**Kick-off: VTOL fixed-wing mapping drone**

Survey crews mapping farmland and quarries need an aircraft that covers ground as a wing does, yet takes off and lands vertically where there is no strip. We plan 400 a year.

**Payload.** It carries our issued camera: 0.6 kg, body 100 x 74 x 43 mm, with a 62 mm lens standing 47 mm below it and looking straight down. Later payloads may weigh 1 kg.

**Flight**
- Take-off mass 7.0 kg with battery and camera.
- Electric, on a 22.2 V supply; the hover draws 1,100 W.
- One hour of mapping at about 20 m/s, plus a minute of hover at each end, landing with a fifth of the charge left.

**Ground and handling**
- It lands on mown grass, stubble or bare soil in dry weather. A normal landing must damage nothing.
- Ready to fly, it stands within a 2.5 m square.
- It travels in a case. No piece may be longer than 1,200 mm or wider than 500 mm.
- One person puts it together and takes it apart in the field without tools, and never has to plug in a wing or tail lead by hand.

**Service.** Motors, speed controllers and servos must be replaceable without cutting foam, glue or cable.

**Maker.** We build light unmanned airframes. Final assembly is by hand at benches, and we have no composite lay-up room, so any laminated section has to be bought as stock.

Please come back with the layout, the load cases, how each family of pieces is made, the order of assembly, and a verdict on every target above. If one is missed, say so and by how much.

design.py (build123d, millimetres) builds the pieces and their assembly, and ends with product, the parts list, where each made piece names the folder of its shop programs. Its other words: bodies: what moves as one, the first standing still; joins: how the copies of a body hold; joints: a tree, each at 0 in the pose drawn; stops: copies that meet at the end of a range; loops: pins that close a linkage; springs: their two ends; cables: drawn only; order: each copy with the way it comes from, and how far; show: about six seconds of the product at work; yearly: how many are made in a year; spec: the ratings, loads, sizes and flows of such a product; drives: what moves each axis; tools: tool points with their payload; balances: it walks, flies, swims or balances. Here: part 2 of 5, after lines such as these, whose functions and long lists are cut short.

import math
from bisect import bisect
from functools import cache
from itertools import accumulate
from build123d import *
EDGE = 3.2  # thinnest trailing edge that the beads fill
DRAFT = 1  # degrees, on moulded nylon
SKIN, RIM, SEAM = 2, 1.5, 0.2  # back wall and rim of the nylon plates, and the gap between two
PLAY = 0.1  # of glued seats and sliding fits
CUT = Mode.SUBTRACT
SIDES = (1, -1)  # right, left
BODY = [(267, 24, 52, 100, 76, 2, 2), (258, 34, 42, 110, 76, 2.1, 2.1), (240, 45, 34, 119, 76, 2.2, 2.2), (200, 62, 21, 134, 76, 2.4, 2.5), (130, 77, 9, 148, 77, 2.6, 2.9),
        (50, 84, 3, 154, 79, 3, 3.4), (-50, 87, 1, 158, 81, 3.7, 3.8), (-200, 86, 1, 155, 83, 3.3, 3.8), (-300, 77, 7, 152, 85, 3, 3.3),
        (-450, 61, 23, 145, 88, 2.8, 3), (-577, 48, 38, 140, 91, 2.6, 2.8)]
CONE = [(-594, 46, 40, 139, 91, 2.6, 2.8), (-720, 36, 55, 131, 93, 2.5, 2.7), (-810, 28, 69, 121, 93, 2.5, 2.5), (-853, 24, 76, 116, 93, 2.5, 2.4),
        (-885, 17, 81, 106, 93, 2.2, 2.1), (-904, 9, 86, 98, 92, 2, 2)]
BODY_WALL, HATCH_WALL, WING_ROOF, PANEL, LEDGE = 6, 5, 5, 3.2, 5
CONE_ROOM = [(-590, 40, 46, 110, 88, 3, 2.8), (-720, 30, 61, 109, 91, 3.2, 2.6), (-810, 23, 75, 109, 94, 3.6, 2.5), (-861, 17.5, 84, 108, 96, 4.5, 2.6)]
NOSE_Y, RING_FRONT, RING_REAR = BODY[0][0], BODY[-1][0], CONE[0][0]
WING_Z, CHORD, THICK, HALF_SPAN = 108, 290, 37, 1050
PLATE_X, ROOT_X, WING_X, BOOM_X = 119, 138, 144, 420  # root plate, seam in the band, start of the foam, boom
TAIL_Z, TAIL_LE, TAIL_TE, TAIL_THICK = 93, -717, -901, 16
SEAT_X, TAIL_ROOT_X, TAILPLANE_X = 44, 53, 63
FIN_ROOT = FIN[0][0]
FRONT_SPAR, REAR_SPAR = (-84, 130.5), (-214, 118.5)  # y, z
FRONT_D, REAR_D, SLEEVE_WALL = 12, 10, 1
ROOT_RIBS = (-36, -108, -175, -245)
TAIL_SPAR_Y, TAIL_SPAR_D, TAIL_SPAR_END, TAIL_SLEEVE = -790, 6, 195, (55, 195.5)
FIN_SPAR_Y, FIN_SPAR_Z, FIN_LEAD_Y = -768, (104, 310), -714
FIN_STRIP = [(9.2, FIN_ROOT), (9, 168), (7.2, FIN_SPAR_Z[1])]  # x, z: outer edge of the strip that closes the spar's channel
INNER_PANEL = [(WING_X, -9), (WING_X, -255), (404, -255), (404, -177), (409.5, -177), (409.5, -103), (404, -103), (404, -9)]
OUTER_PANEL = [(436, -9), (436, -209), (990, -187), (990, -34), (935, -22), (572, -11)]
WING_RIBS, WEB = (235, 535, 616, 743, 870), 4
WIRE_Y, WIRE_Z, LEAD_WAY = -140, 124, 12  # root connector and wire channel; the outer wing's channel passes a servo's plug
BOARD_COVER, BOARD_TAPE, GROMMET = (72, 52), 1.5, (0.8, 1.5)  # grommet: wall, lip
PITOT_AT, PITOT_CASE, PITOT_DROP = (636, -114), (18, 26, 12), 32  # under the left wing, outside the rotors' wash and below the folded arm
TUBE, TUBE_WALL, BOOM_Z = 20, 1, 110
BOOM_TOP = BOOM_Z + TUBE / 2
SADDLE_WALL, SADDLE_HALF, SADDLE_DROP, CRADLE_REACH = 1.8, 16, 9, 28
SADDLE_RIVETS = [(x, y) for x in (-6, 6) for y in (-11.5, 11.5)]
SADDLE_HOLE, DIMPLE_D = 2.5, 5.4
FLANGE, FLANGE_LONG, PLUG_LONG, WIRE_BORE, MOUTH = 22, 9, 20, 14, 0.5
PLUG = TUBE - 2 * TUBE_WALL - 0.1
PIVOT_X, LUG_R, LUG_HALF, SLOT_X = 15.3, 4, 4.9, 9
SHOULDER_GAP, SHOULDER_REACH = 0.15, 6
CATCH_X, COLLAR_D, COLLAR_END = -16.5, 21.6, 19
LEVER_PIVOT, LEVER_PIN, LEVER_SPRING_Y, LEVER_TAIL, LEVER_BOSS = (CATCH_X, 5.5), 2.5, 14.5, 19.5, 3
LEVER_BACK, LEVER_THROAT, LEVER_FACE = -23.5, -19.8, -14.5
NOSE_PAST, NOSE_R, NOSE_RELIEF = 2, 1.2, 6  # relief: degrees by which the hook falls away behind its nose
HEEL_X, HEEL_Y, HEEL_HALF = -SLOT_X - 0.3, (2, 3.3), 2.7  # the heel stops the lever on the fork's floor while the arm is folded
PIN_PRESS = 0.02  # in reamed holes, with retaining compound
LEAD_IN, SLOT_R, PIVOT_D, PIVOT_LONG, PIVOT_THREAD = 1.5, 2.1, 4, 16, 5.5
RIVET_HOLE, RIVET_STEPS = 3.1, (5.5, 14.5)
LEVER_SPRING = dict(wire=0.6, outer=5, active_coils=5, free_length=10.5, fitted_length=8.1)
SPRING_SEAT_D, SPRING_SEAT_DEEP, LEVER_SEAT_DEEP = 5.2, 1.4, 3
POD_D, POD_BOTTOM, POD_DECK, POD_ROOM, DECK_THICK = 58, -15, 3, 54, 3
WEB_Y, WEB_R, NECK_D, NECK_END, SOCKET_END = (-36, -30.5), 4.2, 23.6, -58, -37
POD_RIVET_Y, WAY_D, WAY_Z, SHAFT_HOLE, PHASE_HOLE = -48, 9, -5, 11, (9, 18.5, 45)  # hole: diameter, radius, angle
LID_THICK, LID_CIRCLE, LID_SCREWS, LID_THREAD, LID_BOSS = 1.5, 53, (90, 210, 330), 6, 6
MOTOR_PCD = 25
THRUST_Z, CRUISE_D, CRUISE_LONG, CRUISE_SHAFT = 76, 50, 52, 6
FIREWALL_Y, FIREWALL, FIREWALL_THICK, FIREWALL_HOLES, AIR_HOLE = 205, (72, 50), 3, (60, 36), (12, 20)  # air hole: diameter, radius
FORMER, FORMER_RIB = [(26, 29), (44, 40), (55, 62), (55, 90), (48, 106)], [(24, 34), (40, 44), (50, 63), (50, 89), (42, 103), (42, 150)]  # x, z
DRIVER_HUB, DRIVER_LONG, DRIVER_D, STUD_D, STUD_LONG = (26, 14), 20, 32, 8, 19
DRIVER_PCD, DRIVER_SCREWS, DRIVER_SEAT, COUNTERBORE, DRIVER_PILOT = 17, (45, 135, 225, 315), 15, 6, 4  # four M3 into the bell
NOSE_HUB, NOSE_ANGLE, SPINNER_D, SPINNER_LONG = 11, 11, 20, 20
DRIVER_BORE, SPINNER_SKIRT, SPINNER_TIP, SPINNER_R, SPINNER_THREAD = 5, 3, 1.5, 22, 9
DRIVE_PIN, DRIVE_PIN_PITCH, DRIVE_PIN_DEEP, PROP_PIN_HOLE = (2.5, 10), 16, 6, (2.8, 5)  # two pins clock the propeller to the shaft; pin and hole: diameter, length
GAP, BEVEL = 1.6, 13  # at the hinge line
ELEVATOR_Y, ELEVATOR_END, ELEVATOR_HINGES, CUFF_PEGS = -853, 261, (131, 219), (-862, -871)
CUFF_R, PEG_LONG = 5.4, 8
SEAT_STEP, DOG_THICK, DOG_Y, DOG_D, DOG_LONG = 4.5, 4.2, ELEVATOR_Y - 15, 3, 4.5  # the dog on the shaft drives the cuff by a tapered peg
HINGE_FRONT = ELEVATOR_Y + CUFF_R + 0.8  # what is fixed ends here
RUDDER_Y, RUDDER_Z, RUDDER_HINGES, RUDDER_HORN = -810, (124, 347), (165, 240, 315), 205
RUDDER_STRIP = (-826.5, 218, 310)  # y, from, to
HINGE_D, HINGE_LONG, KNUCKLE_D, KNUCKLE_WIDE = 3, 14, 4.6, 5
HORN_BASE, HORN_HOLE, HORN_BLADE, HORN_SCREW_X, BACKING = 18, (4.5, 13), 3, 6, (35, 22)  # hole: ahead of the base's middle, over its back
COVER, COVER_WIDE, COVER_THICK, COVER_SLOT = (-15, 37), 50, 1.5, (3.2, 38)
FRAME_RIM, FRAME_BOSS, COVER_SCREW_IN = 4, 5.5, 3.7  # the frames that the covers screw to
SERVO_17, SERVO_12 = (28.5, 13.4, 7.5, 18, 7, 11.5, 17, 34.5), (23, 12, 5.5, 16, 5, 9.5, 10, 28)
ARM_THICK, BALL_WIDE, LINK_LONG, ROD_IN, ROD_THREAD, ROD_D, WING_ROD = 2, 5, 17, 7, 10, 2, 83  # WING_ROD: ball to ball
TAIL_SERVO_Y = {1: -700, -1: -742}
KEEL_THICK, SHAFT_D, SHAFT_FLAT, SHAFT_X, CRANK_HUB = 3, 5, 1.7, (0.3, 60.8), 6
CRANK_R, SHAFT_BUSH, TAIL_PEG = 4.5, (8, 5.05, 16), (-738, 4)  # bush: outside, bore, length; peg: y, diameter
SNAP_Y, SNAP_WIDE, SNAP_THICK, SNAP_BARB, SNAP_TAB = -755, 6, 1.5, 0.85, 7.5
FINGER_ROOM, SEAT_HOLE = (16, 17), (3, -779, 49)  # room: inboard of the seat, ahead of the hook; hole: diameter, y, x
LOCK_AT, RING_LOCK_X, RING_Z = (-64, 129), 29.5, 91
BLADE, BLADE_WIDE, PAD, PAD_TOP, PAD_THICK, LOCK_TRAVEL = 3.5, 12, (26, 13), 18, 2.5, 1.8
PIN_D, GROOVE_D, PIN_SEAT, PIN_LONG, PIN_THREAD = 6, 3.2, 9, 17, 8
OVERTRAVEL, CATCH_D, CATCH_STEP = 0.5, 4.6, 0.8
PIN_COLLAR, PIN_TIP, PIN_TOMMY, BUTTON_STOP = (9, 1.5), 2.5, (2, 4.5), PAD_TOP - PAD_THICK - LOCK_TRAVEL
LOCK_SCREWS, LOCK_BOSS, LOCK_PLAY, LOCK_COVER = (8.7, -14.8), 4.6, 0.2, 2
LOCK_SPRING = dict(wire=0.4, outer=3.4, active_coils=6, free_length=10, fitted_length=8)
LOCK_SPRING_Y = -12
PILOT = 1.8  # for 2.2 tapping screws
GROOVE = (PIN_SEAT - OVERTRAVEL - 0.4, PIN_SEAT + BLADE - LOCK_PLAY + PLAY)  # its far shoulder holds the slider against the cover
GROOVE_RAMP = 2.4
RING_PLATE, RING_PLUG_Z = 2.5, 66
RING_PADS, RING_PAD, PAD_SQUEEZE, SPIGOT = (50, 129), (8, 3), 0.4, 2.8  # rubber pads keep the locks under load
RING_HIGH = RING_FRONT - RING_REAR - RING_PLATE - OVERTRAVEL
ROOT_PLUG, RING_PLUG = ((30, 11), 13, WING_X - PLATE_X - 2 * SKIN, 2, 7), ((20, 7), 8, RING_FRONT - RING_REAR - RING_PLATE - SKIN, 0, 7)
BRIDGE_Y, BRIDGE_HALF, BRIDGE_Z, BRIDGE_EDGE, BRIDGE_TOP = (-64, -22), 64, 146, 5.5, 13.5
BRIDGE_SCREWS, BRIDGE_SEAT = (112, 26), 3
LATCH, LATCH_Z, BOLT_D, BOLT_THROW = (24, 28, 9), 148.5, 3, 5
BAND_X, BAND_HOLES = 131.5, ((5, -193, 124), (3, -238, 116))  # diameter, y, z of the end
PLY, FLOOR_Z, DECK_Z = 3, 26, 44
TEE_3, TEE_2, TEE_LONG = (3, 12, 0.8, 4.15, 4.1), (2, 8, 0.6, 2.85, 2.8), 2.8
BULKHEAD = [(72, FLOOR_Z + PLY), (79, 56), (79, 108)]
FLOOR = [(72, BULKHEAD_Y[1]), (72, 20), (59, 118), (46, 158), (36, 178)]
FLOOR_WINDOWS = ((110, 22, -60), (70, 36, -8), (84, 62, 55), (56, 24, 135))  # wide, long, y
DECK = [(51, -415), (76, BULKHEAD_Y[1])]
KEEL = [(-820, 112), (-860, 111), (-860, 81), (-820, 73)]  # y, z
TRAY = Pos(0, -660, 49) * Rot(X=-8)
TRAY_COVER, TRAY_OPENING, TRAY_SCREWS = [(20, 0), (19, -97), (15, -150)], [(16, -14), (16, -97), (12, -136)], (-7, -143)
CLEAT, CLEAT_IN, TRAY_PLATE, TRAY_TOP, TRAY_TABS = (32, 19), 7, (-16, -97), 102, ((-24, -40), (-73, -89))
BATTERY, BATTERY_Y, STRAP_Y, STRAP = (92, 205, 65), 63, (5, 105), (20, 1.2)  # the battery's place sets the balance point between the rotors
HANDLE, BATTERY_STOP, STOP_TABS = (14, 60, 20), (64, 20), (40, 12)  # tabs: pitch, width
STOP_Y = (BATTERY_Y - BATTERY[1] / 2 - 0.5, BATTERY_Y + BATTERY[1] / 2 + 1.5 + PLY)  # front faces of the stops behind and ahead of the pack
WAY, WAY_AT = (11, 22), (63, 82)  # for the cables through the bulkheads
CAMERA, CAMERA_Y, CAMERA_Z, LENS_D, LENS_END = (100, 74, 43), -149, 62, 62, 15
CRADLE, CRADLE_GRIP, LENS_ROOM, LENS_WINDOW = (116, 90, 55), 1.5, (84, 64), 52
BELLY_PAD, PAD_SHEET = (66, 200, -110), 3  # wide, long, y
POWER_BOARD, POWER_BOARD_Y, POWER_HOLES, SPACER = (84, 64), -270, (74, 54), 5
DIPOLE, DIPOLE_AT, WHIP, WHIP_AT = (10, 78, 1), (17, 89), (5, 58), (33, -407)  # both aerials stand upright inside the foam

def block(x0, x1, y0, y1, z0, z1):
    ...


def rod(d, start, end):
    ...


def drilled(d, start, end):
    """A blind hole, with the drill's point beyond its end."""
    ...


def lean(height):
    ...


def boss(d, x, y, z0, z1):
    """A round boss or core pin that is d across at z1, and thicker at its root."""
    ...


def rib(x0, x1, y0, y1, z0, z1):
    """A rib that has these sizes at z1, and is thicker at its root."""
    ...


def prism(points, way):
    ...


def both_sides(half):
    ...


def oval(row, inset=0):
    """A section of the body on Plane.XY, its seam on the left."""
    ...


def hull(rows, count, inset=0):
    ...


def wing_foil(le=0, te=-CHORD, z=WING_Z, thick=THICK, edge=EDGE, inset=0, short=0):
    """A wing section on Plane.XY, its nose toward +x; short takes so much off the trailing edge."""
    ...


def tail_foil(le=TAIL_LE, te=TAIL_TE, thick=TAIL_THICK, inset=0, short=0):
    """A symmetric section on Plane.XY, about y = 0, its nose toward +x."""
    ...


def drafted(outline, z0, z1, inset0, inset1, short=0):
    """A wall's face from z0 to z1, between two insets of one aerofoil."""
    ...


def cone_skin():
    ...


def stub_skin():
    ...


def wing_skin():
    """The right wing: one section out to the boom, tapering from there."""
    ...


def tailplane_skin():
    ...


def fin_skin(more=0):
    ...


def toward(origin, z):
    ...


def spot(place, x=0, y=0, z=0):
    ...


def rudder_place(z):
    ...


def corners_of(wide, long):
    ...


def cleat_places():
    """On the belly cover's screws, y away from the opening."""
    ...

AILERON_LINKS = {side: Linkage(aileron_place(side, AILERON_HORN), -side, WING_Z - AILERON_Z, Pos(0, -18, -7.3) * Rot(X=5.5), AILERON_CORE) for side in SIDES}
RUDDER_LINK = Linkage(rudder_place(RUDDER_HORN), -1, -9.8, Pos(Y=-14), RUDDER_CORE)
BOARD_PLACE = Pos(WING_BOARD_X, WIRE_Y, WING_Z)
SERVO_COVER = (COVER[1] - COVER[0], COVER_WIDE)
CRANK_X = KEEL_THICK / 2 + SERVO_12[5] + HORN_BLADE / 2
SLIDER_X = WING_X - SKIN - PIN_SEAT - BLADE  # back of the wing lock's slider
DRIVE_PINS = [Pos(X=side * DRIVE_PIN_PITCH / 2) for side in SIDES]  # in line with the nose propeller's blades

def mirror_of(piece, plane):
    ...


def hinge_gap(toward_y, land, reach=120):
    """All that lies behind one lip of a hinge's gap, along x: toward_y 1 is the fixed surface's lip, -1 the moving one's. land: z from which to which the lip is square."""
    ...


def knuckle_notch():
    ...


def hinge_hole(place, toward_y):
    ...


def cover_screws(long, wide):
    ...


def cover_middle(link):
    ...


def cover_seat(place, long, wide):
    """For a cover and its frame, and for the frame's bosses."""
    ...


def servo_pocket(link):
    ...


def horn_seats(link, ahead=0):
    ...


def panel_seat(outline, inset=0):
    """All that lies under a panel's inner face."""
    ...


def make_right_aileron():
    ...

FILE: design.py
def make_left_aileron():
    with BuildPart() as aileron:
        add(mirror_of(make_right_aileron(), Plane.YZ))
    return aileron.part


def panel(outline, windows, side):
    with BuildPart() as piece:
        add(panel_seat(outline))
        add(wing_skin(), mode=Mode.INTERSECT)
        add(windows, mode=CUT)
        if side < 0:
            add(mirror_of(piece.part, Plane.YZ), mode=Mode.REPLACE)
    return piece.part


def make_inner_panel(side):
    return panel(INNER_PANEL, cover_seat(BOARD_PLACE * Pos(Z=1), *BOARD_COVER)[0], side)


def make_outer_panel(side):
    wide, long = (size / 2 + 0.2 for size in PITOT_CASE[:2])
    sensor = [Pos(*PITOT_AT, WING_Z) * block(-wide, wide, -long, long, -5, 10)] if side < 0 else []
    return panel(OUTER_PANEL, [cover_seat(cover_middle(AILERON_LINKS[1]) * Pos(Z=1), *SERVO_COVER)[0], *sensor], side)


def make_belly_pad():
    with BuildPart() as pad:
        with BuildSketch():
            RectangleRounded(*BELLY_PAD[:2], 8)
            with Locations((0, CAMERA_Y - BELLY_PAD[2])):
                Circle(LENS_WINDOW / 2, mode=CUT)
        extrude(amount=PAD_SHEET)
    return pad.part


# The foam tail

def tray_seat():
    """The opening in the tail's belly, the cover's rebate, and the seats of its cleats and nuts."""
    rebate = Wire.make_polygon(both_sides(TRAY_COVER)).offset_2d(0.3, Kind.INTERSECTION)
    cleat = block(-CLEAT[0] / 2, CLEAT[0] / 2, -CLEAT_IN, CLEAT[1] - CLEAT_IN, 0, PLY)
    nut = TEE_3[1] / 2 + 0.3
    return [TRAY * Solid.extrude(Pos(Z=PLY) * Face(rebate), (0, 0, -15)), TRAY * prism([(x, y, 0) for x, y in both_sides(TRAY_OPENING)], (0, 0, 14)),
            *(place * tool for place in cleat_places() for tool in (cleat, block(-nut, nut, -CLEAT_IN - 1, nut, 1, 10)))]


def cone_hollows():
    """What is moulded into both tail shells from the centre plane, beside the room."""
    socket = fin_skin(0.15).cut(block(-50, 50, RUDDER_Y + GAP / 2, -950, 0, 450), block(-50, 50, -500, -950, 150, 450))
    return [socket, prism([(-KEEL_THICK / 2, y, z) for y, z in KEEL], (KEEL_THICK, 0, 0)), *tray_seat(),
            rod(TAIL_SPAR_D + PLAY, (0, FIN_SPAR_Y, 100), (0, FIN_SPAR_Y, FIN_ROOT + 1)), block(-9, 9, FIN_LEAD_Y - 3, FIN_LEAD_Y + 14, 100, FIN_ROOT + 1)]


def finger_room(more=0):
    """Under the stub: a finger pushes the tailplane's hook aft here."""
    return block(SEAT_X - FINGER_ROOM[0] - more, TAIL_ROOT_X, SNAP_Y - 5 - more, SNAP_Y + FINGER_ROOM[1] + more, TAIL_Z - 35, TAIL_Z + 3.6 + more)


def cone_room():
    """Less the wall behind the finger's room, and the pads over the cleats."""
    pads = [place * block(-50, 50, 0.5 - CLEAT_IN, CLEAT[1] - CLEAT_IN + WEB, -10, PLY + 3.5) for place in cleat_places()]
    return hull(CONE_ROOM, 10).cut(finger_room(LEDGE), *pads)


@cache
def make_right_tail_shell():
    with BuildPart() as shell:
        add(cone_skin())
        split(bisect_by=Plane.YZ)
        add(stub_skin())
        add(cone_room(), mode=CUT)
        add(cone_hollows(), mode=CUT)
        for y, d in ((TAIL_SPAR_Y, TAIL_SPAR_D + PLAY), (ELEVATOR_Y, SHAFT_D + 0.6)):
            add(rod(d, (5, y, TAIL_Z), (TAIL_ROOT_X, y, TAIL_Z)), mode=CUT)
        add(finger_room(), mode=CUT)
        add(block(RING_LOCK_X + BUTTON_STOP - 0.3, 60, RING_REAR + 1, RING_REAR - 3.2, RING_Z - PAD[0] / 2 - 0.4, RING_Z + PAD[0] / 2 + 0.4), mode=CUT)  # room for the button
    return shell.part


def make_left_tail_shell():
    with BuildPart() as shell:
        add(mirror_of(make_right_tail_shell(), Plane.YZ))
    return shell.part


def rudder_zone(lip):
    zone = rudder_place(RUDDER_HORN) * hinge_gap(lip, (-EDGE / 2, EDGE / 2))
    if lip > 0:
        return zone.cut(block(-50, 50, -700, -1000, RUDDER_Z[1], 900))
    heel = [(-780, RUDDER_Z[0] - 5), (RUDDER_Y, RUDDER_Z[0]), (-855, RUDDER_Z[0] + 10), (-870, RUDDER_Z[0] + 27), (-1000, 100), (-1000, -400), (-780, -400)]
    return zone.cut(block(-50, 50, -700, -1000, RUDDER_Z[1] - 1, 900), prism([(-50, y, z) for y, z in heel], (100, 0, 0)))


def rudder_hinge_notches(toward_y):
    """Each knuckle's notch, and the hole through which its pin is glued."""
    return [rudder_place(z) * tool for z in RUDDER_HINGES for tool in (knuckle_notch(), rod(3.4, (0, toward_y * 12, -20), (0, toward_y * 12, -0.8)))]


def fin_pockets():
    """In the right side: for the servo, its lead and the spar."""
    half, top = (TAIL_SPAR_D + PLAY) / 2, FIN_SPAR_Z[1] + 0.3
    spar = rod(2 * half, (0, FIN_SPAR_Y, FIN_ROOT - 1), (0, FIN_SPAR_Y, top)).fuse(block(0, 20, FIN_SPAR_Y - half, FIN_SPAR_Y + half, FIN_ROOT - 1, top))
    return [*servo_pocket(RUDDER_LINK), block(3, 20, FIN_LEAD_Y - 1.5, FIN_LEAD_Y + 1.5, FIN_ROOT - 1, RUDDER_HORN - 20), spar]


def make_fin(moulded=False):
    """moulded: as it leaves the mould, without the hinges' holes."""
    with BuildPart() as fin:
        add(fin_skin())
        add([rudder_zone(1), *fin_pockets(), *rudder_hinge_notches(1)], mode=CUT)
        if not moulded:
            add([hinge_hole(rudder_place(z), 1) for z in RUDDER_HINGES], mode=CUT)
    return fin.part


def make_fin_strip():
    with BuildPart() as strip:
        with BuildSketch():
            Polygon(*FIN_STRIP, (TAIL_SPAR_D / 2, FIN_SPAR_Z[1]), (TAIL_SPAR_D / 2, FIN_ROOT), align=None)
        extrude(amount=TAIL_SPAR_D)
    return strip.part


def make_rudder(moulded=False):
    y, z0, z1 = RUDDER_STRIP
    with BuildPart() as rudder:
        add(fin_skin())
        add(rudder_zone(-1), mode=Mode.INTERSECT)
        add([*horn_seats(RUDDER_LINK, 4), *rudder_hinge_notches(-1), block(0, 20, y - 0.6, y + 0.6, z0, z1)], mode=CUT)
        if not moulded:
            add([hinge_hole(rudder_place(z), -1) for z in RUDDER_HINGES], mode=CUT)
    return rudder.part


def elevator_zone(lip):
    zone = Pos(Y=ELEVATOR_Y) * hinge_gap(lip, (-EDGE / 2, EDGE / 2))
    return zone.cut(block(ELEVATOR_END - (lip < 0), 600, -700, -1000, -50, 50))


def make_tailplane(moulded=False):
    with BuildPart() as tailplane:
        add(tailplane_skin())
        add([elevator_zone(1), *(Pos(x, ELEVATOR_Y) * knuckle_notch() for x in ELEVATOR_HINGES)], mode=CUT)
        add(block(SEAT_X, TAILPLANE_X + 0.6, ELEVATOR_Y - 5, HINGE_FRONT, -20, 20), mode=CUT)  # clear of the cuff
        if not moulded:
            add(rod(TAIL_SPAR_D + 2 * SLEEVE_WALL, (SEAT_X, TAIL_SPAR_Y, 0), (TAIL_SLEEVE[1], TAIL_SPAR_Y, 0)), mode=CUT)
            add([hinge_hole(Pos(x, ELEVATOR_Y), 1) for x in ELEVATOR_HINGES], mode=CUT)
    return tailplane.part


def make_elevator(moulded=False):
    with BuildPart() as elevator:
        add(tailplane_skin())
        add(elevator_zone(-1), mode=Mode.INTERSECT)
        add([Pos(x, ELEVATOR_Y) * knuckle_notch() for x in ELEVATOR_HINGES], mode=CUT)
        if not moulded:
            add([hinge_hole(Pos(x, ELEVATOR_Y), -1) for x in ELEVATOR_HINGES], mode=CUT)
            add([drilled(HINGE_D + PLAY, (SEAT_X, y, 0), (TAILPLANE_X + PEG_LONG + 0.5, y, 0)) for y in CUFF_PEGS], mode=CUT)
    return elevator.part


# Black nylon: plates, ribs and rings stand on their glued backs, with z toward their mates

def lock_box(rise):
    """Guides, spring seat and screw bosses of a lock whose slider stands rise over the wall."""
    guide, top, base = BLADE_WIDE / 2 + LOCK_PLAY, BLADE + LOCK_PLAY, -rise - 0.5
    walls = [rib(s * guide, s * (guide + RIM), LOCK_SPRING_Y - RIM, PAD_TOP if rise else BUTTON_STOP + 0.3, base, top) for s in SIDES]
    ledges = [*(rib(s * (guide - 1.2), s * (guide + 0.5), LOCK_SPRING_Y - 1, BUTTON_STOP - 1, base, 0) for s in SIDES), rib(-0.7, 0.7, LOCK_SPRING_Y - 1, -4.5, base, 0)] if rise else []
    return [*walls, *ledges, rib(-guide - 0.7, guide + 0.7, LOCK_SPRING_Y - RIM + 0.1, LOCK_SPRING_Y - 0.05, base, top), *(boss(LOCK_BOSS, 0, y, base, top) for y in LOCK_SCREWS)]


def lock_holes(rise):
    pilots = [rod(PILOT, (0, y, -SKIN - 1), (0, y, BLADE + 1)) for y in LOCK_SCREWS]
    return pilots if rise else [*pilots, rod(PIN_D + 0.3, (0, 0, -SKIN - 1), (0, 0, 0.01))]


def button_notch(z0, z1):
    """Through the rim; the ends of the guides are the button's stop."""
    half, guide = PAD[0] / 2 + 0.3, BLADE_WIDE / 2 + LOCK_PLAY + RIM + 0.4
    return [rib(-guide - 1, guide + 1, BUTTON_STOP + 0.05, PAD_TOP + 8, z1, z0), *(rib(s * guide, s * half, BUTTON_STOP - 1.2, PAD_TOP + 8, z1, z0) for s in SIDES)]


def plug_window(plug, x, y):
    (wide, high), *_ = plug
    return block(x - wide / 2, x + wide / 2, y - high / 2, y + high / 2, -1, SKIN + 1)


def root_cup(high, bosses, boss_high):
    """A wing section as a cup, with sockets for the sleeves and a window for the connector."""
    sleeves = [(at, d + 2 * SLEEVE_WALL + PLAY) for at, d in ((FRONT_SPAR, FRONT_D), (REAR_SPAR, REAR_D))]
    ribs = [rib(y - 0.5, y + 0.5, WING_Z - 5, WING_Z + THICK + 5, 1, boss_high - 1) for y in ROOT_RIBS]
    with BuildPart() as cup:
        add(drafted(wing_foil, 0, high, lean(high), 0))
        room = drafted(wing_foil, SKIN, high + 1, RIM + lean(high), RIM, short=6)
        add(room.cut(*bosses, *ribs, *(boss(d + 2.6, *at, 1, boss_high) for at, d in sleeves)), mode=CUT)
        add([plug_window(ROOT_PLUG, WIRE_Y, WIRE_Z), *(boss(d, *at, boss_high + 0.01, -0.01) for at, d in sleeves)], mode=CUT)
    return cup.part


@cache
def make_right_root_plate(moulded=False):
    high, rise = ROOT_X - PLATE_X, SLIDER_X - PLATE_X - SKIN
    lock = Pos(*LOCK_AT, SKIN + rise)
    with BuildPart() as plate:
        add(root_cup(high, [lock * wall for wall in lock_box(rise)], 7))
        add([lock * tool for tool in (*lock_holes(rise), *button_notch((BLADE - PAD[1]) / 2 - 0.3, high))], mode=CUT)
        if not moulded:
            add([rod(d, (y, z, BAND_X - PLATE_X), (y, WING_Z + THICK, BAND_X - PLATE_X)) for d, y, z in BAND_HOLES], mode=CUT)
    return plate.part


def make_left_root_plate(moulded=False):
    with BuildPart() as plate:
        add(mirror_of(make_right_root_plate(moulded), Plane.XY))
    return plate.part


@cache
def make_left_root_rib():
    high = WING_X - ROOT_X - OVERTRAVEL
    with BuildPart() as root_rib:
        add(root_cup(high, [], high - 0.3))
        with Locations(LOCK_AT):
            Cylinder(2.1, 3 * SKIN, mode=CUT)
    return root_rib.part


def make_right_root_rib():
    with BuildPart() as root_rib:
        add(mirror_of(make_left_root_rib(), Plane.XY))
    return root_rib.part


def ring_locks():
    return [Pos(s * RING_LOCK_X, RING_Z, SKIN) * Rot(Z=-90 * s) for s in SIDES]


def ring_cone(z0, z1, inset):
    """From the tail's section at z0 to the body's at z1."""
    return Solid.make_loft([Pos(Z=z0) * oval(CONE[0], inset), Pos(Z=z1) * oval(BODY[-1], inset + 0.2)], ruled=True)


def make_rear_ring():
    post = RING_HIGH + OVERTRAVEL - RING_PAD[1] + PAD_SQUEEZE
    with BuildPart() as ring:
        add(ring_cone(0, RING_HIGH, 0))
        add(ring_cone(SKIN, RING_HIGH + 1, RIM), mode=CUT)
        add([lock * wall for lock in ring_locks() for wall in lock_box(0)])
        add([lock * tool for lock in ring_locks() for tool in (*lock_holes(0), *button_notch(-SKIN - 1, RING_HIGH))], mode=CUT)
        add([boss(RING_PAD[0] - 1, 0, z, 1, post) for z in RING_PADS])  # posts that squeeze the rubber pads
        add([plug_window(RING_PLUG, 0, RING_PLUG_Z), *(boss(4.2, 0, z, post + 0.01, SKIN) for z in RING_PADS)], mode=CUT)
    return ring.part


def make_front_ring():
    wide = RING_FRONT - RING_REAR
    with BuildPart() as ring:
        add(ring_cone(wide - SKIN, wide - RING_HIGH - 1, RIM + SEAM))  # the spigot centres the tail in the rear ring's taper
        split(bisect_by=Plane.XY.offset(RING_PLATE + SPIGOT), keep=Keep.BOTTOM)
        extrude(Face(oval(BODY[-1])), RING_PLATE, dir=(0, 0, 1))
        extrude(Pos(Z=RING_PLATE) * Face(oval(BODY[-1], 2 * RIM + 0.9)), 5, dir=(0, 0, 1), mode=CUT)
        with Locations(*((s * RING_LOCK_X, RING_Z) for s in SIDES)):
            Cylinder(2.1, 3 * RING_PLATE, mode=CUT)
        add(plug_window(RING_PLUG, 0, RING_PLUG_Z), mode=CUT)
    return ring.part


def seat_step():
    """Where the elevator's dog swings."""
    return rib(HINGE_FRONT, HINGE_FRONT - 150, -60, 60, TAIL_ROOT_X - SEAT_X + 1, SEAT_STEP)


def make_tail_seat(moulded=False):
    high = TAIL_ROOT_X - SEAT_X
    bores = ((TAIL_SPAR_Y, TAIL_SPAR_D + PLAY, 3), (ELEVATOR_Y, SHAFT_D + PLAY, 4), (TAIL_PEG[0], TAIL_PEG[1] + 0.15, 2.6))
    with BuildPart() as seat:
        add(drafted(tail_foil, 0, high, lean(high), 0))
        room = drafted(tail_foil, SKIN, high + 1, RIM + lean(high), RIM, short=8)
        add(room.cut(*(boss(d + wall, y, 0, 1, high - 1) for y, d, wall in bores)), mode=CUT)
        add([seat_step(), *(rod(d, (y, 0, -1), (y, 0, high)) for y, d, _ in bores)], mode=CUT)
        add(block(SNAP_Y - SNAP_THICK - SNAP_BARB - 0.5, SNAP_Y + 0.05, -SNAP_WIDE / 2 - 0.3, SNAP_WIDE / 2 + 0.3, -1, SKIN + 1), mode=CUT)
        if not moulded:
            d, y, x = SEAT_HOLE
            add(rod(d, (y, -TAIL_THICK, x - SEAT_X), (y, TAIL_THICK, x - SEAT_X)), mode=CUT)
    return seat.part


def hook_window():
    """The steel that forms the hook's catch comes through the rib's back."""
    return rib(SNAP_Y, SNAP_Y + 2, -SNAP_WIDE / 2 - 0.3, SNAP_WIDE / 2 + 0.3, -1, TAILPLANE_X - SEAT_X + 0.05)


def make_tail_rib():
    high, catch, end = TAILPLANE_X - TAIL_ROOT_X - SEAM, TAILPLANE_X - SEAT_X + 0.05, HINGE_FRONT
    sleeve = TAIL_SPAR_D + 2 * SLEEVE_WALL + PLAY
    with BuildPart() as tail_rib:
        add(drafted(tail_foil, 0, high, lean(high), 0))
        add(rib(end, end - 80, -20, 20, -1, high + 1), mode=CUT)
        room = drafted(tail_foil, SKIN, high + 1, RIM + lean(high), RIM, short=8)
        add(room.cut(rib(end + RIM, end - 80, -20, 20, 1, high + 2), boss(sleeve + 2.4, TAIL_SPAR_Y, 0, 1, 5)), mode=CUT)
        with BuildSketch(Plane.XZ):  # the hook that holds the tailplane, with a tab for the finger
            Polygon((SNAP_Y - SNAP_THICK - 0.5, 1), (SNAP_Y + 0.5, 1), (SNAP_Y + 0.5, catch), (SNAP_Y + SNAP_BARB, catch), (SNAP_Y + SNAP_BARB, catch + 0.6),
                    (SNAP_Y - 0.3, catch + 3.5), (SNAP_Y - 0.4, catch + SNAP_TAB), (SNAP_Y - SNAP_THICK - 0.1, catch + SNAP_TAB), align=None)
        extrude(amount=SNAP_WIDE / 2, both=True)
        add(boss(TAIL_PEG[1], TAIL_PEG[0], 0, 1, high + 4))  # sets the tailplane's incidence
        add([hook_window(), rod(sleeve, (TAIL_SPAR_Y, 0, -1), (TAIL_SPAR_Y, 0, high))], mode=CUT)
    return tail_rib.part


def d_shaft(d, flat, z0, z1):
    """Along z, its flat toward +x."""
    return rod(d, (0, 0, z0), (0, 0, z1)).cut(block(flat, d, -d, d, z0 - 1, z1 + 1))


def elevator_cup(high, *webs):
    """The tail's section behind the hinge line as a cup, with a hub on that line."""
    with BuildPart() as cup:
        add(drafted(tail_foil, 0, high, lean(high), 0))
        add(block(ELEVATOR_Y - 3, 0, -20, 20, -1, high + 1), mode=CUT)
        add(boss(2 * CUFF_R - 2 * lean(high), ELEVATOR_Y, 0, high, 0))
        room = drafted(tail_foil, SKIN, high + 1, RIM + lean(high), RIM, short=8)
        add(room.cut(rib(ELEVATOR_Y - CUFF_R + 0.3, 0, -20, 20, 1, high + 2), *webs), mode=CUT)
    return cup.part

def make_elevator_cuff():
    high, half = TAILPLANE_X - TAIL_ROOT_X - 0.5, DOG_D / 2 - 0.01
    funnel = [Wire.make_rect(long, wide, Plane((DOG_Y, 0, z))) for long, wide, z in ((3.6, 2.6, high - 1.8), (5, 5.6, high))]
    with BuildPart() as cuff:
        add(elevator_cup(high, rib(DOG_Y - 3.7, DOG_Y + 3.7, -20, 20, 1, high + 2)))
        add(rod(SHAFT_D + PLAY, (ELEVATOR_Y, 0, SKIN), (ELEVATOR_Y, 0, high + 1)), mode=CUT)
        add(Solid.make_cone(SHAFT_FLAT - 0.2, SHAFT_D / 2 + 0.8, 1.8, Plane((ELEVATOR_Y, 0, high - 1.8))), mode=CUT)  # lead-in
        add([rib(DOG_Y - 2, DOG_Y + 2, -half, half, high, SKIN), Solid.make_loft(funnel, ruled=True)], mode=CUT)  # the dog's peg seats in this slot
        add([boss(HINGE_D - 2 * lean(PEG_LONG), y, 0, 0, -PEG_LONG) for y in CUFF_PEGS])
    return cuff.part


def make_elevator_dog():
    """The root band's rear end: it is keyed and bonded on the shaft's flat, and stays on the tail."""
    with BuildPart() as dog:
        add(elevator_cup(DOG_THICK))
        add(Pos(ELEVATOR_Y) * d_shaft(SHAFT_D + PLAY, SHAFT_FLAT + PLAY / 2, -1, DOG_THICK + 1), mode=CUT)
        add([boss(DOG_D, DOG_Y, 0, 0, -DOG_LONG), Solid.make_cone(DOG_D / 2, 0.6, 1.8, Plane((DOG_Y, 0, -DOG_LONG), z_dir=(0, 0, -1)))])
    return dog.part


def make_elevator_crank(moulded=False):
    arm = SERVO_12[6]
    with BuildPart() as crank:
        with BuildSketch():
            Circle(CRANK_R)
            with Locations((0, arm)):
                Circle(2.8)
            Polygon((-4, 0), (4, 0), (2.6, arm), (-2.6, arm), align=None)
        extrude(amount=HORN_BLADE / 2, both=True)
        Cylinder(CRANK_R, CRANK_HUB)
        Box(CRANK_R, SHAFT_D, CRANK_HUB, align=(Align.MIN, Align.CENTER, Align.CENTER))  # a screw draws the flats together
        add(d_shaft(SHAFT_D + 2 * PLAY, SHAFT_FLAT, -CRANK_HUB, CRANK_HUB), mode=CUT)
        if not moulded:
            add([rod(2.1, (0, arm, -CRANK_HUB), (0, arm, CRANK_HUB)), rod(2.2, (0, 0, 0), (arm, 0, 0))], mode=CUT)
    return crank.part


def make_elevator_shaft():
    with BuildPart() as shaft:
        add(rod(SHAFT_D, *((x, 0, 0) for x in SHAFT_X)))
        for x0, x1 in ((0, CRANK_X + CRANK_HUB / 2), (TAIL_ROOT_X - DOG_THICK, TAILPLANE_X)):
            add(block(x0, x1, SHAFT_FLAT, SHAFT_D, -SHAFT_D, SHAFT_D), mode=CUT)
        add(rod(2, (CRANK_X, -SHAFT_D, 0), (CRANK_X, SHAFT_D, 0)), mode=CUT)  # M2
    return shaft.part


def bridge_arch(inset, z0):
    """The bridge's body, or with inset its room."""
    half, long = BRIDGE_HALF - inset, (BRIDGE_Y[1] - BRIDGE_Y[0]) / 2 - inset
    ends = [Vector(s * (BRIDGE_HALF + 2), -30, BRIDGE_EDGE - 0.5 - inset) for s in SIDES]
    arch = Wire([Edge.make_three_point_arc(ends[0], (0, -30, BRIDGE_TOP - inset), ends[1]), *Wire.make_polygon([ends[1], ends[1] - Vector(0, 0, 20), ends[0] - Vector(0, 0, 20), ends[0]], close=False).edges()])
    plan = Face(Wire.make_rect(2 * half, 2 * long, Plane((0, 0, z0))))
    return Solid.extrude_taper(plan.fillet_2d(4 - inset, plan.vertices()), (0, 0, 20), DRAFT), Solid.extrude(Face(arch), (0, 60, 0))


def bridge_counterbores():
    return [at * boss(4.6, 0, 0, BRIDGE_TOP, BRIDGE_SEAT) for at in corners_of(*BRIDGE_SCREWS)]


def make_bridge():
    with BuildPart() as bridge:
        walls, arch = bridge_arch(0, 0)
        add(walls)
        add(arch, mode=Mode.INTERSECT)
        walls, arch = bridge_arch(SKIN, -1)
        add((walls & arch).cut(*(at * boss(7.5, 0, 0, BRIDGE_TOP, -2) for at in corners_of(*BRIDGE_SCREWS))), mode=CUT)
        add(bridge_counterbores(), mode=CUT)
        with GridLocations(*BRIDGE_SCREWS, 2, 2):
            Cylinder(1.2, 2 * BRIDGE_TOP, mode=CUT)
        add(rod(13, (0, 0, BRIDGE_TOP - 2.5), (0, 0, BRIDGE_TOP + 0.2)))
        Cylinder(3.1, 60, mode=CUT)
        for end in SIDES:  # the hatch bolts catch under these notches
            add(rib(-BOLT_D / 2 - 0.2, BOLT_D / 2 + 0.2, end * 15, end * 25, -1, LATCH_Z - BRIDGE_Z + LATCH[2] / 2 + BOLT_D / 2 + PLAY), mode=CUT)
    return bridge.part


def saddle(spar, rear):
    """Astride the boom, whose top is z = 0."""
    axis, inner, outer = spar[1] - BOOM_TOP, TUBE / 2 + PLAY, TUBE / 2 + PLAY + SADDLE_WALL
    seat = ((REAR_D if rear else FRONT_D) + 2 * SLEEVE_WALL + PLAY) / 2
    parting = axis if rear else 0
    with BuildPart() as piece:
        add(block(-outer, outer, -SADDLE_HALF, SADDLE_HALF, parting, SADDLE_WALL))
        add(Solid.extrude_taper(Face(Wire.make_rect(2 * outer, 2 * SADDLE_HALF, Plane((0, 0, parting), z_dir=(0, 0, -1), x_dir=(1, 0, 0)))), (0, 0, -SADDLE_DROP - parting), DRAFT))
        add(rib(-inner, inner, -20, 20, -SADDLE_DROP - 1, 0), mode=CUT)
        if rear:
            pipe = rod(2 * seat + 2.7, (-CRADLE_REACH, 0, axis), (-outer + 0.6, 0, axis)).cut(block(-50, 0, -20, 20, axis, 20))
            add(pipe.cut(rod(2 * seat, (-50, 0, axis), (0, 0, axis))))
        else:
            add([rib(s * (outer - 0.2), s * (outer - 1.8), -8.7, 8.7, SADDLE_WALL - 0.5, axis) for s in SIDES])
            add(rod(2 * seat, (-20, 0, axis), (20, 0, axis)), mode=CUT)
        with Locations(*SADDLE_RIVETS):
            Cylinder(SADDLE_HOLE / 2, 3 * SADDLE_WALL, mode=CUT)
    return piece.part


def make_front_saddle():
    return saddle(FRONT_SPAR, False)


def make_rear_saddle():
    return saddle(REAR_SPAR, True)


def make_servo_cover(moulded=False):
    """z = 0 is its outside, x = 0 the middle of the servo's arm."""
    length, wide, _, _, _, arm_z, _, pitch = SERVO_17
    ears = arm_z + ARM_THICK / 2
    with BuildPart() as cover:
        with BuildSketch():
            with Locations((sum(COVER) / 2, 0)):
                RectangleRounded(*SERVO_COVER, 3)
                with Locations(*cover_screws(*SERVO_COVER)):
                    Circle(1.2, mode=CUT)
            SlotOverall(COVER_SLOT[1], COVER_SLOT[0], rotation=90, mode=CUT)
        extrude(amount=COVER_THICK)
        for s in SIDES:  # posts for the servo's ears
            add(rib(ears + 0.13, ears + 4.7, s * (length / 2 + 0.4), s * (pitch / 2 + 2.6), COVER_THICK - 0.5, COVER_THICK + wide / 2 + 3))
            if not moulded:
                add(rod(PILOT, *((x, s * pitch / 2, COVER_THICK + wide / 2) for x in (0, 30))), mode=CUT)
    return cover.part


def cover_frame(long, wide):
    """z = 0 is the face that the cover is screwed to."""
    with BuildPart() as piece:
        with BuildSketch():
            RectangleRounded(long, wide, 3)
            Rectangle(long - 2 * FRAME_RIM, wide - 2 * FRAME_RIM, mode=CUT)
        extrude(amount=PANEL - COVER_THICK)
        with Locations(*cover_screws(long, wide)):
            add(boss(LOCK_BOSS, 0, 0, 0, FRAME_BOSS))
            Cylinder(PILOT / 2, 3 * FRAME_BOSS, mode=CUT)
    return piece.part


def make_servo_frame():
    return cover_frame(*SERVO_COVER)


def make_board_frame():
    return cover_frame(*BOARD_COVER)


def make_board_cover():
    with BuildPart() as cover:
        with BuildSketch():
            RectangleRounded(*BOARD_COVER, 3)
            with Locations(*cover_screws(*BOARD_COVER)):
                Circle(1.2, mode=CUT)
        extrude(amount=COVER_THICK)
    return cover.part


def make_horn(moulded=False):
    y, z = HORN_HOLE
    with BuildPart() as horn:
        with BuildSketch(Plane.YZ):
            Polygon((-HORN_BASE / 2 + 1, 1), (HORN_BASE / 2 - 0.6, 1), (y + 3.2, z + 3.2), (y - 1.6, z + 3.2), align=None)
        extrude(amount=HORN_BLADE, both=True)
        fillet(horn.edges().filter_by(Axis.X).group_by(Axis.Z)[-1], 2.4)
        add(rib(-HORN_BLADE / 2 + 0.05, HORN_BLADE / 2 - 0.05, -20, 20, 0, z + 4), mode=Mode.INTERSECT)
        with BuildSketch():
            RectangleRounded(HORN_BASE, HORN_BASE, 1.5)
            with GridLocations(2 * HORN_SCREW_X, 0, 2, 1):
                Circle(1.2, mode=CUT)
        extrude(amount=SKIN)
        if not moulded:
            add(rod(2.1, (-5, y, z), (5, y, z)), mode=CUT)
    return horn.part


def make_backing_plate(core):
    """Its bosses reach through the foam to the horn, so that the screws clamp nylon."""
    deep = core + SKIN - 0.8
    with BuildPart() as plate:
        with BuildSketch():
            RectangleRounded(*BACKING, 1.5)
        extrude(amount=SKIN)
        with GridLocations(2 * HORN_SCREW_X, 0, 2, 1):
            add(boss(LOCK_BOSS, 0, 0, 0, -core))
            add(Solid.make_cone(PILOT / 2 + 0.05, PILOT / 2 + 0.05 - 0.6 * lean(deep), deep, Plane((0, 0, -core))), mode=CUT)
    return plate.part


# Locks but for their buttons

def make_lock_slider():
    throw, step = PIN_D / 2 + 0.2 - GROOVE_D / 2, PIN_D / 2 + 0.2 - CATCH_D / 2 - PLAY
    spring_top = LOCK_SPRING_Y + LOCK_SPRING["fitted_length"]
    with BuildPart() as slider:
        with BuildSketch():
            foot = LOCK_SPRING_Y + LOCK_TRAVEL + 0.3
            with Locations((0, foot)):
                Rectangle(BLADE_WIDE, PAD_TOP - 1 - foot, align=(Align.CENTER, Align.MIN))
            with Locations((0, (throw + LOCK_TRAVEL) / 2)):
                SlotCenterToCenter(LOCK_TRAVEL - throw, PIN_D + 0.4, rotation=90, mode=CUT)
            with Locations((0, LOCK_SCREWS[0] + LOCK_TRAVEL / 2)):
                SlotCenterToCenter(LOCK_TRAVEL, LOCK_BOSS + 0.4, rotation=90, mode=CUT)
            with Locations((0, spring_top)):
                Rectangle(LOCK_SPRING["outer"] + 0.4, 10, align=(Align.CENTER, Align.MAX), mode=CUT)
        extrude(amount=BLADE)
        with BuildSketch():  # for the pin's inner step
            with Locations((0, (step + LOCK_TRAVEL) / 2)):
                SlotCenterToCenter(LOCK_TRAVEL - step, PIN_D + 0.4, rotation=90)
        extrude(amount=CATCH_STEP, mode=CUT)
        with BuildSketch(Plane.XY.offset(BLADE / 2)):
            with Locations((0, PAD_TOP - PAD_THICK / 2)):
                RectangleRounded(PAD[0], PAD_THICK, 0.8)
        extrude(amount=PAD[1] / 2, both=True, taper=0.7)
    return slider.part


def make_lock_cover():
    with BuildPart() as cover:
        with BuildSketch():
            with Locations((0, sum(LOCK_SCREWS) / 2)):
                RectangleRounded(BLADE_WIDE + 2 * (LOCK_PLAY + RIM), LOCK_SCREWS[0] - LOCK_SCREWS[1] + 7, 2)
            Circle(PIN_D / 2 + 0.15, mode=CUT)
            with Locations(*((0, y) for y in LOCK_SCREWS)):
                Circle(1.2, mode=CUT)
        extrude(amount=LOCK_COVER)
    return cover.part


def turned(profile):
    """A solid about z through (radius, z) points."""
    with BuildPart() as piece:
        with BuildSketch(Plane.XZ):
            Polygon(*profile, align=None)
        revolve(axis=Axis.Z)
    return piece.part


def make_lock_pin():
    r, groove = PIN_D / 2, GROOVE
    with BuildPart() as pin:
        add(turned([(0, -PIN_THREAD), (1.5, -PIN_THREAD), (2, 0.5 - PIN_THREAD), (2, -1.5), (1.5, -1.5), (1.5, 0), (PIN_COLLAR[0] / 2, 0), (PIN_COLLAR[0] / 2, PIN_COLLAR[1]), (r, PIN_COLLAR[1]),
                    (r, groove[0] - GROOVE_RAMP), (GROOVE_D / 2, groove[0]), (GROOVE_D / 2, groove[1] - CATCH_STEP), (CATCH_D / 2, groove[1] - CATCH_STEP), (CATCH_D / 2, groove[1]),
                    (r, groove[1]), (r, groove[1] + 1), (PIN_TIP / 2, PIN_LONG), (0, PIN_LONG)]))
        add(rod(PIN_TOMMY[0], (-PIN_D, 0, PIN_TOMMY[1]), (PIN_D, 0, PIN_TOMMY[1])), mode=CUT)  # a bar holds it here while its nut is drawn tight
    return pin.part


def coil(spring):
    with BuildPart() as piece:
        with BuildSketch():
            Circle(spring["outer"] / 2)
            Circle(spring["outer"] / 2 - spring["wire"], mode=CUT)
        extrude(amount=spring["fitted_length"])
    return piece.part


def make_lock_spring():
    return coil(LOCK_SPRING)


def make_lever_spring():
    return coil(LEVER_SPRING)


# Milled and turned aluminium

def fork_slot(x0, x1, z0, z1, y0, y1):
    """A milled slot along y, with the cutter's radius in its corners."""
    slot = block(x0, x1, y0, y1, z0, z1)
    return slot.fillet(SLOT_R, slot.edges().filter_by(Axis.Y))


def wire_bore(end):
    """From the butting face to y = end, its mouths chamfered."""
    r, long = WIRE_BORE / 2, abs(end)
    return toward((0, 0, 0), (0, end, 0)) * turned([(0, 0), (r + MOUTH, 0), (r, MOUTH), (r, long - MOUTH), (r + MOUTH, long), (0, long)])


def make_fold_base():
    half, shoulder, end = FLANGE / 2, -LUG_R - SHOULDER_GAP, -FLANGE_LONG - PLUG_LONG
    with BuildPart() as base:
        with BuildSketch():
            Polygon((CATCH_X, -FLANGE_LONG), (PIVOT_X + SHOULDER_REACH, -FLANGE_LONG), (PIVOT_X + SHOULDER_REACH, shoulder), (PIVOT_X + LUG_R, shoulder),
                    (PIVOT_X + LUG_R, 0), (CATCH_X + LEAD_IN, 0), (CATCH_X, -LEAD_IN), align=None)
            with Locations((PIVOT_X, 0)):
                Circle(LUG_R)
        extrude(amount=half, both=True)
        add([fork_slot(SLOT_X, 40, s * LUG_HALF, s * 20, shoulder, 10) for s in SIDES], mode=CUT)
        with BuildSketch(Plane.XZ.offset(FLANGE_LONG)):
            RectangleRounded(PLUG, PLUG, 2)
        extrude(amount=PLUG_LONG)
        chamfer(base.edges().group_by(Axis.Y)[0], MOUTH)
        add(wire_bore(end), mode=CUT)
        with Locations((PIVOT_X, 0)):
            Cylinder(PIVOT_D / 2, FLANGE, mode=CUT)
        with Locations(*((0, -FLANGE_LONG - step) for step in RIVET_STEPS)):
            Cylinder(RIVET_HOLE / 2, FLANGE, mode=CUT)
    return base.part


def make_fold_knuckle():
    half, slot, end = FLANGE / 2, LUG_HALF + PLAY, COLLAR_END + PLUG_LONG
    with BuildPart() as knuckle:
        with BuildSketch():
            Polygon((LEVER_PIVOT[0] - LEVER_BOSS, 0), (PIVOT_X + LUG_R, 0), (PIVOT_X + LUG_R, FLANGE_LONG), (LEVER_PIVOT[0] - LEVER_BOSS, FLANGE_LONG), align=None)
            with Locations((PIVOT_X, 0)):
                Circle(LUG_R)
        extrude(amount=half, both=True)
        add([fork_slot(s * SLOT_X, s * 40, -slot, slot, -10, FLANGE_LONG) for s in SIDES], mode=CUT)
        add([rod(COLLAR_D, (0, FLANGE_LONG, 0), (0, COLLAR_END, 0)), rod(PLUG, (0, COLLAR_END, 0), (0, end, 0))])
        chamfer(knuckle.edges().group_by(Axis.Y)[-1], MOUTH)
        add(wire_bore(end), mode=CUT)
        add([rod(PIVOT_D, (PIVOT_X, 0, 0), (PIVOT_X, 0, half)), rod(3, (PIVOT_X, 0, 0), (PIVOT_X, 0, -half))], mode=CUT)  # the lower ear is tapped
        with Locations(LEVER_PIVOT):
            Cylinder((LEVER_PIN - PIN_PRESS) / 2, FLANGE, mode=CUT)
        with Locations(*((0, COLLAR_END + step) for step in RIVET_STEPS)):
            Cylinder(RIVET_HOLE / 2, FLANGE, mode=CUT)
        add(drilled(SPRING_SEAT_D, (-FLANGE, LEVER_SPRING_Y, 0), (SPRING_SEAT_DEEP - COLLAR_D / 2, LEVER_SPRING_Y, 0)), mode=CUT)
    return knuckle.part


def lever_corners():
    """The hook lever's outline, anticlockwise: x, y, radius."""
    relief, tip, end = math.radians(NOSE_RELIEF), LEVER_PIVOT[0] + NOSE_PAST + NOSE_R, -FLANGE_LONG - 7
    crest = -FLANGE_LONG - NOSE_R + NOSE_R * (1 + math.sin(relief)) / math.cos(relief)  # rounded, this corner just touches the flange
    return [(LEVER_BACK, LEVER_TAIL, 1.5), (LEVER_BACK, end, 1), (CATCH_X - 1.5, end, 1), (tip, crest - 2, 1), (tip, crest, NOSE_R), (LEVER_THROAT, crest - (tip - LEVER_THROAT) * math.tan(relief), 1.6),
            (LEVER_THROAT, -3, 1.6), (CATCH_X + 1, HEEL_Y[0], 1.6), (HEEL_X, HEEL_Y[0], 0.4), (HEEL_X, HEEL_Y[1], 1), (LEVER_FACE, FLANGE_LONG + 0.5, 3), (LEVER_FACE, LEVER_TAIL, 0.5)]


def make_hook_lever():
    corners = lever_corners()
    with BuildPart() as lever:
        with BuildSketch():
            with BuildLine():
                FilletPolyline(*(c[:2] for c in corners), radius=[c[2] for c in corners], close=True)
            make_face()
        extrude(amount=LUG_HALF, both=True)
        add([block(LEVER_PIVOT[0] + LEVER_BOSS, 0, -5, FLANGE_LONG, s * HEEL_HALF, s * FLANGE) for s in SIDES], mode=CUT)  # the heel clears the fork's round corners
        with Locations(LEVER_PIVOT):
            Cylinder((LEVER_PIN + PLAY) / 2, FLANGE, mode=CUT)
        add(drilled(SPRING_SEAT_D, (0, LEVER_SPRING_Y, 0), (LEVER_FACE - LEVER_SEAT_DEEP, LEVER_SPRING_Y, 0)), mode=CUT)
    return lever.part


def pod_plan(web_end):
    """The pod's outline from above: a round cup, and a web that runs out to the neck."""
    with BuildSketch() as plan:
        Circle(POD_D / 2)
        Rectangle(NECK_D, -web_end, align=(Align.CENTER, Align.MAX))
        fillet([v for v in plan.vertices() if abs(abs(v.X) - NECK_D / 2) < 0.01 and v.Y > web_end + 1], WEB_R)
    return plan.sketch


def pod_room():
    """For the speed controller, between the bosses of the lid's screws."""
    with BuildSketch() as room:
        Circle(POD_ROOM / 2)
        with PolarLocations(LID_CIRCLE / 2, len(LID_SCREWS), LID_SCREWS[0]):
            Circle(LID_BOSS / 2, mode=CUT)
        fillet([v for v in room.vertices() if abs(math.hypot(v.X, v.Y) - POD_ROOM / 2) < 0.01 and abs(v.Y) > 1], WEB_R)
    return room.sketch


def make_motor_pod():
    hole_d, hole_r, hole_angle = PHASE_HOLE
    with BuildPart() as pod:
        extrude(Pos(Z=POD_BOTTOM) * pod_plan(WEB_Y[0]), POD_DECK - POD_BOTTOM)
        add(block(-NECK_D / 2, NECK_D / 2, *WEB_Y, 0, POD_DECK), mode=CUT)
        add(rod(NECK_D, (0, NECK_END, 0), (0, WEB_Y[1], 0)))
        extrude(Pos(Z=POD_BOTTOM) * pod_room(), POD_DECK - DECK_THICK - POD_BOTTOM, mode=CUT)
        add([rod(TUBE + PLAY, (0, NECK_END, 0), (0, SOCKET_END, 0)), rod(WAY_D, (0, NECK_END, WAY_Z), (0, -POD_ROOM / 2 + 3, WAY_Z))], mode=CUT)
        chamfer(pod.edges().group_by(Axis.Y)[0], MOUTH)
        Cylinder(SHAFT_HOLE / 2, 20, mode=CUT)
        with PolarLocations(MOTOR_PCD / 2, 4):
            Cylinder(1.7, 20, mode=CUT)
        with PolarLocations(hole_r, 1, hole_angle):
            Cylinder(hole_d / 2, 20, mode=CUT)
        with Locations((0, POD_RIVET_Y)):
            Cylinder(RIVET_HOLE / 2, 30, mode=CUT)
        with PolarLocations(LID_CIRCLE / 2, len(LID_SCREWS), LID_SCREWS[0]):
            add(rod(2.5, (0, 0, POD_BOTTOM), (0, 0, POD_BOTTOM + LID_THREAD)), mode=CUT)
            add(drilled(2.05, (0, 0, POD_BOTTOM), (0, 0, POD_BOTTOM + LID_THREAD + 2)), mode=CUT)
    return pod.part


def make_pod_lid():
    with BuildPart() as lid:
        with BuildSketch():
            Circle(POD_D / 2 + 0.5)
            with PolarLocations(LID_CIRCLE / 2, len(LID_SCREWS), LID_SCREWS[0]):
                Circle(1.35, mode=CUT)
        extrude(amount=LID_THICK)
    return lid.part


def make_prop_driver():
    hub, top = DRIVER_HUB[0] / 2, DRIVER_LONG + STUD_LONG
    relief = DRIVER_LONG + NOSE_HUB - 3
    with BuildPart() as driver:
        add(turned([(0, 0), (hub - 0.5, 0), (hub, 0.5), (hub, DRIVER_HUB[1]), (DRIVER_D / 2, DRIVER_HUB[1]), (DRIVER_D / 2, DRIVER_LONG - 3), (DRIVER_D / 2 - 3, DRIVER_LONG), (STUD_D / 2, DRIVER_LONG),
                    (STUD_D / 2, relief - 2), (3.1, relief - 2), (3.1, relief), (STUD_D / 2, relief), (STUD_D / 2, top - 0.9), (3.1, top), (0, top)]))
        add([rod(CRUISE_SHAFT, (0, 0, 0), (0, 0, DRIVER_BORE)), drilled(CRUISE_SHAFT - 0.2, (0, 0, 0), (0, 0, DRIVER_BORE + 0.6))], mode=CUT)
        with PolarLocations(DRIVER_PCD / 2, len(DRIVER_SCREWS), DRIVER_SCREWS[0]):
            add(rod(3.4, (0, 0, 0), (0, 0, DRIVER_LONG)), mode=CUT)
            add(rod(COUNTERBORE, (0, 0, DRIVER_SEAT), (0, 0, DRIVER_LONG)), mode=CUT)
        with Locations(*(at * Pos(Z=DRIVER_LONG) for at in DRIVE_PINS)):
            add(rod(DRIVE_PIN[0] - PIN_PRESS, (0, 0, 0), (0, 0, -DRIVE_PIN_DEEP)), mode=CUT)
            add(drilled(DRIVE_PIN[0] - 0.2, (0, 0, 0), (0, 0, -DRIVE_PIN_DEEP - 0.6)), mode=CUT)
    return driver.part


def make_spinner():
    r = SPINNER_D / 2
    with BuildPart() as spinner:
        with BuildSketch(Plane.XZ):
            with BuildLine():
                Polyline((SPINNER_TIP, SPINNER_LONG), (0, SPINNER_LONG), (0, 0), (r, 0), (r, SPINNER_SKIRT))
                RadiusArc((r, SPINNER_SKIRT), (SPINNER_TIP, SPINNER_LONG), -SPINNER_R)
            make_face()
        revolve(axis=Axis.Z)
        add([rod(STUD_D, (0, 0, 0), (0, 0, SPINNER_THREAD)), drilled(6.8, (0, 0, 0), (0, 0, SPINNER_THREAD + 3))], mode=CUT)
        add(rod(2, (-r, 0, SPINNER_THREAD + 1.5), (r, 0, SPINNER_THREAD + 1.5)), mode=CUT)  # for a tommy bar
    return spinner.part


def pushrod(ball_to_ball):
    with BuildPart() as wire:
        add(rod(ROD_D, (LINK_LONG - ROD_IN, 0, 0), (ball_to_ball - LINK_LONG + ROD_IN, 0, 0)))
    return wire.part


def make_pushrod():
    return pushrod(WING_ROD)


def make_long_tail_rod():
    return pushrod(TAIL_SERVO_Y[1] - ELEVATOR_Y)


def make_short_tail_rod():
    return pushrod(TAIL_SERVO_Y[-1] - ELEVATOR_Y)


# Laser-cut frames and the boards

def make_firewall():
    with BuildPart() as firewall:
        with BuildSketch():
            RectangleRounded(*FIREWALL, 6)
            Circle(SHAFT_HOLE / 2, mode=CUT)
            with PolarLocations(MOTOR_PCD / 2, 4):
                Circle(1.7, mode=CUT)
            with GridLocations(*FIREWALL_HOLES, 2, 2):
                Circle(1.7, mode=CUT)
            with PolarLocations(AIR_HOLE[1], 4, 45):
                Circle(AIR_HOLE[0] / 2, mode=CUT)  # cooling air, and the motor's leads
        extrude(amount=FIREWALL_THICK)
    return firewall.part


def make_former():
    """The motor goes through it from the battery's bay."""
    with BuildPart() as former:
        with BuildSketch():
            Polygon(*both_sides(FORMER), align=None)
            with Locations((0, THRUST_Z)):
                Circle(CRUISE_D / 2 + 1, mode=CUT)
                with GridLocations(*FIREWALL_HOLES, 2, 2):
                    Circle(TEE_3[4] / 2, mode=CUT)
                with GridLocations(FIREWALL[0] + 12, 0, 2, 1):
                    RectangleRounded(11, 28, 4, mode=CUT)  # cooling air
            with Locations((0, 40)):
                RectangleRounded(44, 10, 4, mode=CUT)
        extrude(amount=PLY)
    return former.part


def make_battery_stop():
    """One behind the battery and one ahead of it set its place, and so the balance point."""
    with BuildPart() as stop:
        with BuildSketch():
            Rectangle(*BATTERY_STOP, align=(Align.CENTER, Align.MIN))
            with GridLocations(STOP_TABS[0], 0, 2, 1):
                Rectangle(STOP_TABS[1], 2 * PLY)
            fillet(vertices().group_by(Axis.Y)[-1], 6)
        extrude(amount=PLY)
    return stop.part


def make_bridge_plate(cut=False):
    """cut: as it leaves the laser, before the screw holes are drilled."""
    with BuildPart() as plate:
        with BuildSketch():
            RectangleRounded(2 * BRIDGE_HALF, BRIDGE_Y[1] - BRIDGE_Y[0] - 0.4, 4)
            RectangleRounded(96, 22, 8, mode=CUT)
            if not cut:
                with GridLocations(*BRIDGE_SCREWS, 2, 2):
                    Circle(TEE_2[4] / 2, mode=CUT)
        extrude(amount=PLY)
    return plate.part


def make_floor():
    with BuildPart() as floor:
        with BuildSketch():
            Polygon(*both_sides(FLOOR), align=None)
            with Locations((0, CAMERA_Y)):
                RectangleRounded(*LENS_ROOM, 12, mode=CUT)
            with Locations(*((s * (BATTERY[0] + PLY) / 2, y) for s in SIDES for y in STRAP_Y)):
                Rectangle(PLY, STRAP[0] + 2, mode=CUT)
            with Locations(*((0, y - PLY / 2) for y in STOP_Y)), GridLocations(STOP_TABS[0], 0, 2, 1):
                Rectangle(STOP_TABS[1] + 0.2, PLY + 0.2, mode=CUT)
            for wide, long, y in FLOOR_WINDOWS:
                with Locations((0, y)):
                    RectangleRounded(wide, long, 10, mode=CUT)
        extrude(amount=PLY)
    return floor.part


def make_deck():
    with BuildPart() as deck:
        with BuildSketch():
            Polygon(*both_sides(DECK), align=None)
            with Locations((0, POWER_BOARD_Y)):
                RectangleRounded(54, 44, 10, mode=CUT)
                with GridLocations(*POWER_HOLES, 2, 2):
                    Circle(TEE_3[4] / 2, mode=CUT)
            with Locations(WHIP_AT):
                Circle(WHIP[0] / 2 + PLAY, mode=CUT)
        extrude(amount=PLY)
    return deck.part


def make_bulkhead():
    x, z = WAY_AT
    with BuildPart() as bulkhead:
        with BuildSketch():
            Polygon(*both_sides(BULKHEAD), align=None)
            with Locations((0, 74)):
                RectangleRounded(96, 44, 10, mode=CUT)
            with Locations((x, z), (-x, z)):
                RectangleRounded(*WAY, 3, mode=CUT)
        extrude(amount=PLY)
    return bulkhead.part


def make_keel():
    with BuildPart() as keel:
        with BuildSketch():
            Polygon(*KEEL, align=None)
            with Locations((ELEVATOR_Y, TAIL_Z)):
                Circle((SHAFT_BUSH[0] + 0.2) / 2, mode=CUT)
        extrude(amount=KEEL_THICK)
    return keel.part


def servo_plate_holes():
    _, _, offset, *_, pitch = SERVO_12
    return [(y + offset + s * pitch / 2, TAIL_Z) for y in TAIL_SERVO_Y.values() for s in SIDES]


def make_servo_plate(cut=False):
    """It stands on the belly cover by two tabs. cut: as it leaves the laser, before the screw holes are drilled."""
    length, wide, offset, *_ = SERVO_12
    tabs = [corner for front, rear in TRAY_TABS for corner in ((front, PLY), (front, 0), (rear, 0), (rear, PLY))]
    foot = [spot(TRAY, 0, y, z)[1:] for y, z in ((TRAY_PLATE[0], PLY), *tabs, (TRAY_PLATE[1], PLY))]
    with BuildPart() as plate:
        with BuildSketch():
            Polygon(*foot[::-1], (foot[0][0], TRAY_TOP), (foot[-1][0], TRAY_TOP), align=None)
            with Locations(*((y + offset, TAIL_Z) for y in TAIL_SERVO_Y.values())):
                Rectangle(length + 0.2, wide + 0.3, mode=CUT)
            with Locations((-708, 74)):
                RectangleRounded(46, 12, 5, mode=CUT)
            if not cut:
                with Locations(*servo_plate_holes()):
                    Circle(1.1, mode=CUT)
        extrude(amount=KEEL_THICK)
    return plate.part


def make_tail_cover():
    with BuildPart() as cover:
        with BuildSketch():
            Polygon(*both_sides(TRAY_COVER)[::-1], align=None)
            with Locations(*((0, y) for y in TRAY_SCREWS)):
                Circle(1.7, mode=CUT)
            for front, rear in TRAY_TABS:
                with Locations((0, (front + rear) / 2)):
                    Rectangle(KEEL_THICK + 0.2, front - rear + 0.2, mode=CUT)
        extrude(amount=PLY)
    return cover.part


def make_cleat():
    with BuildPart() as cleat:
        with BuildSketch():
            with Locations((0, CLEAT[1] / 2 - CLEAT_IN)):
                Rectangle(*CLEAT)
            Circle(TEE_3[4] / 2, mode=CUT)
        extrude(amount=PLY)
    return cleat.part
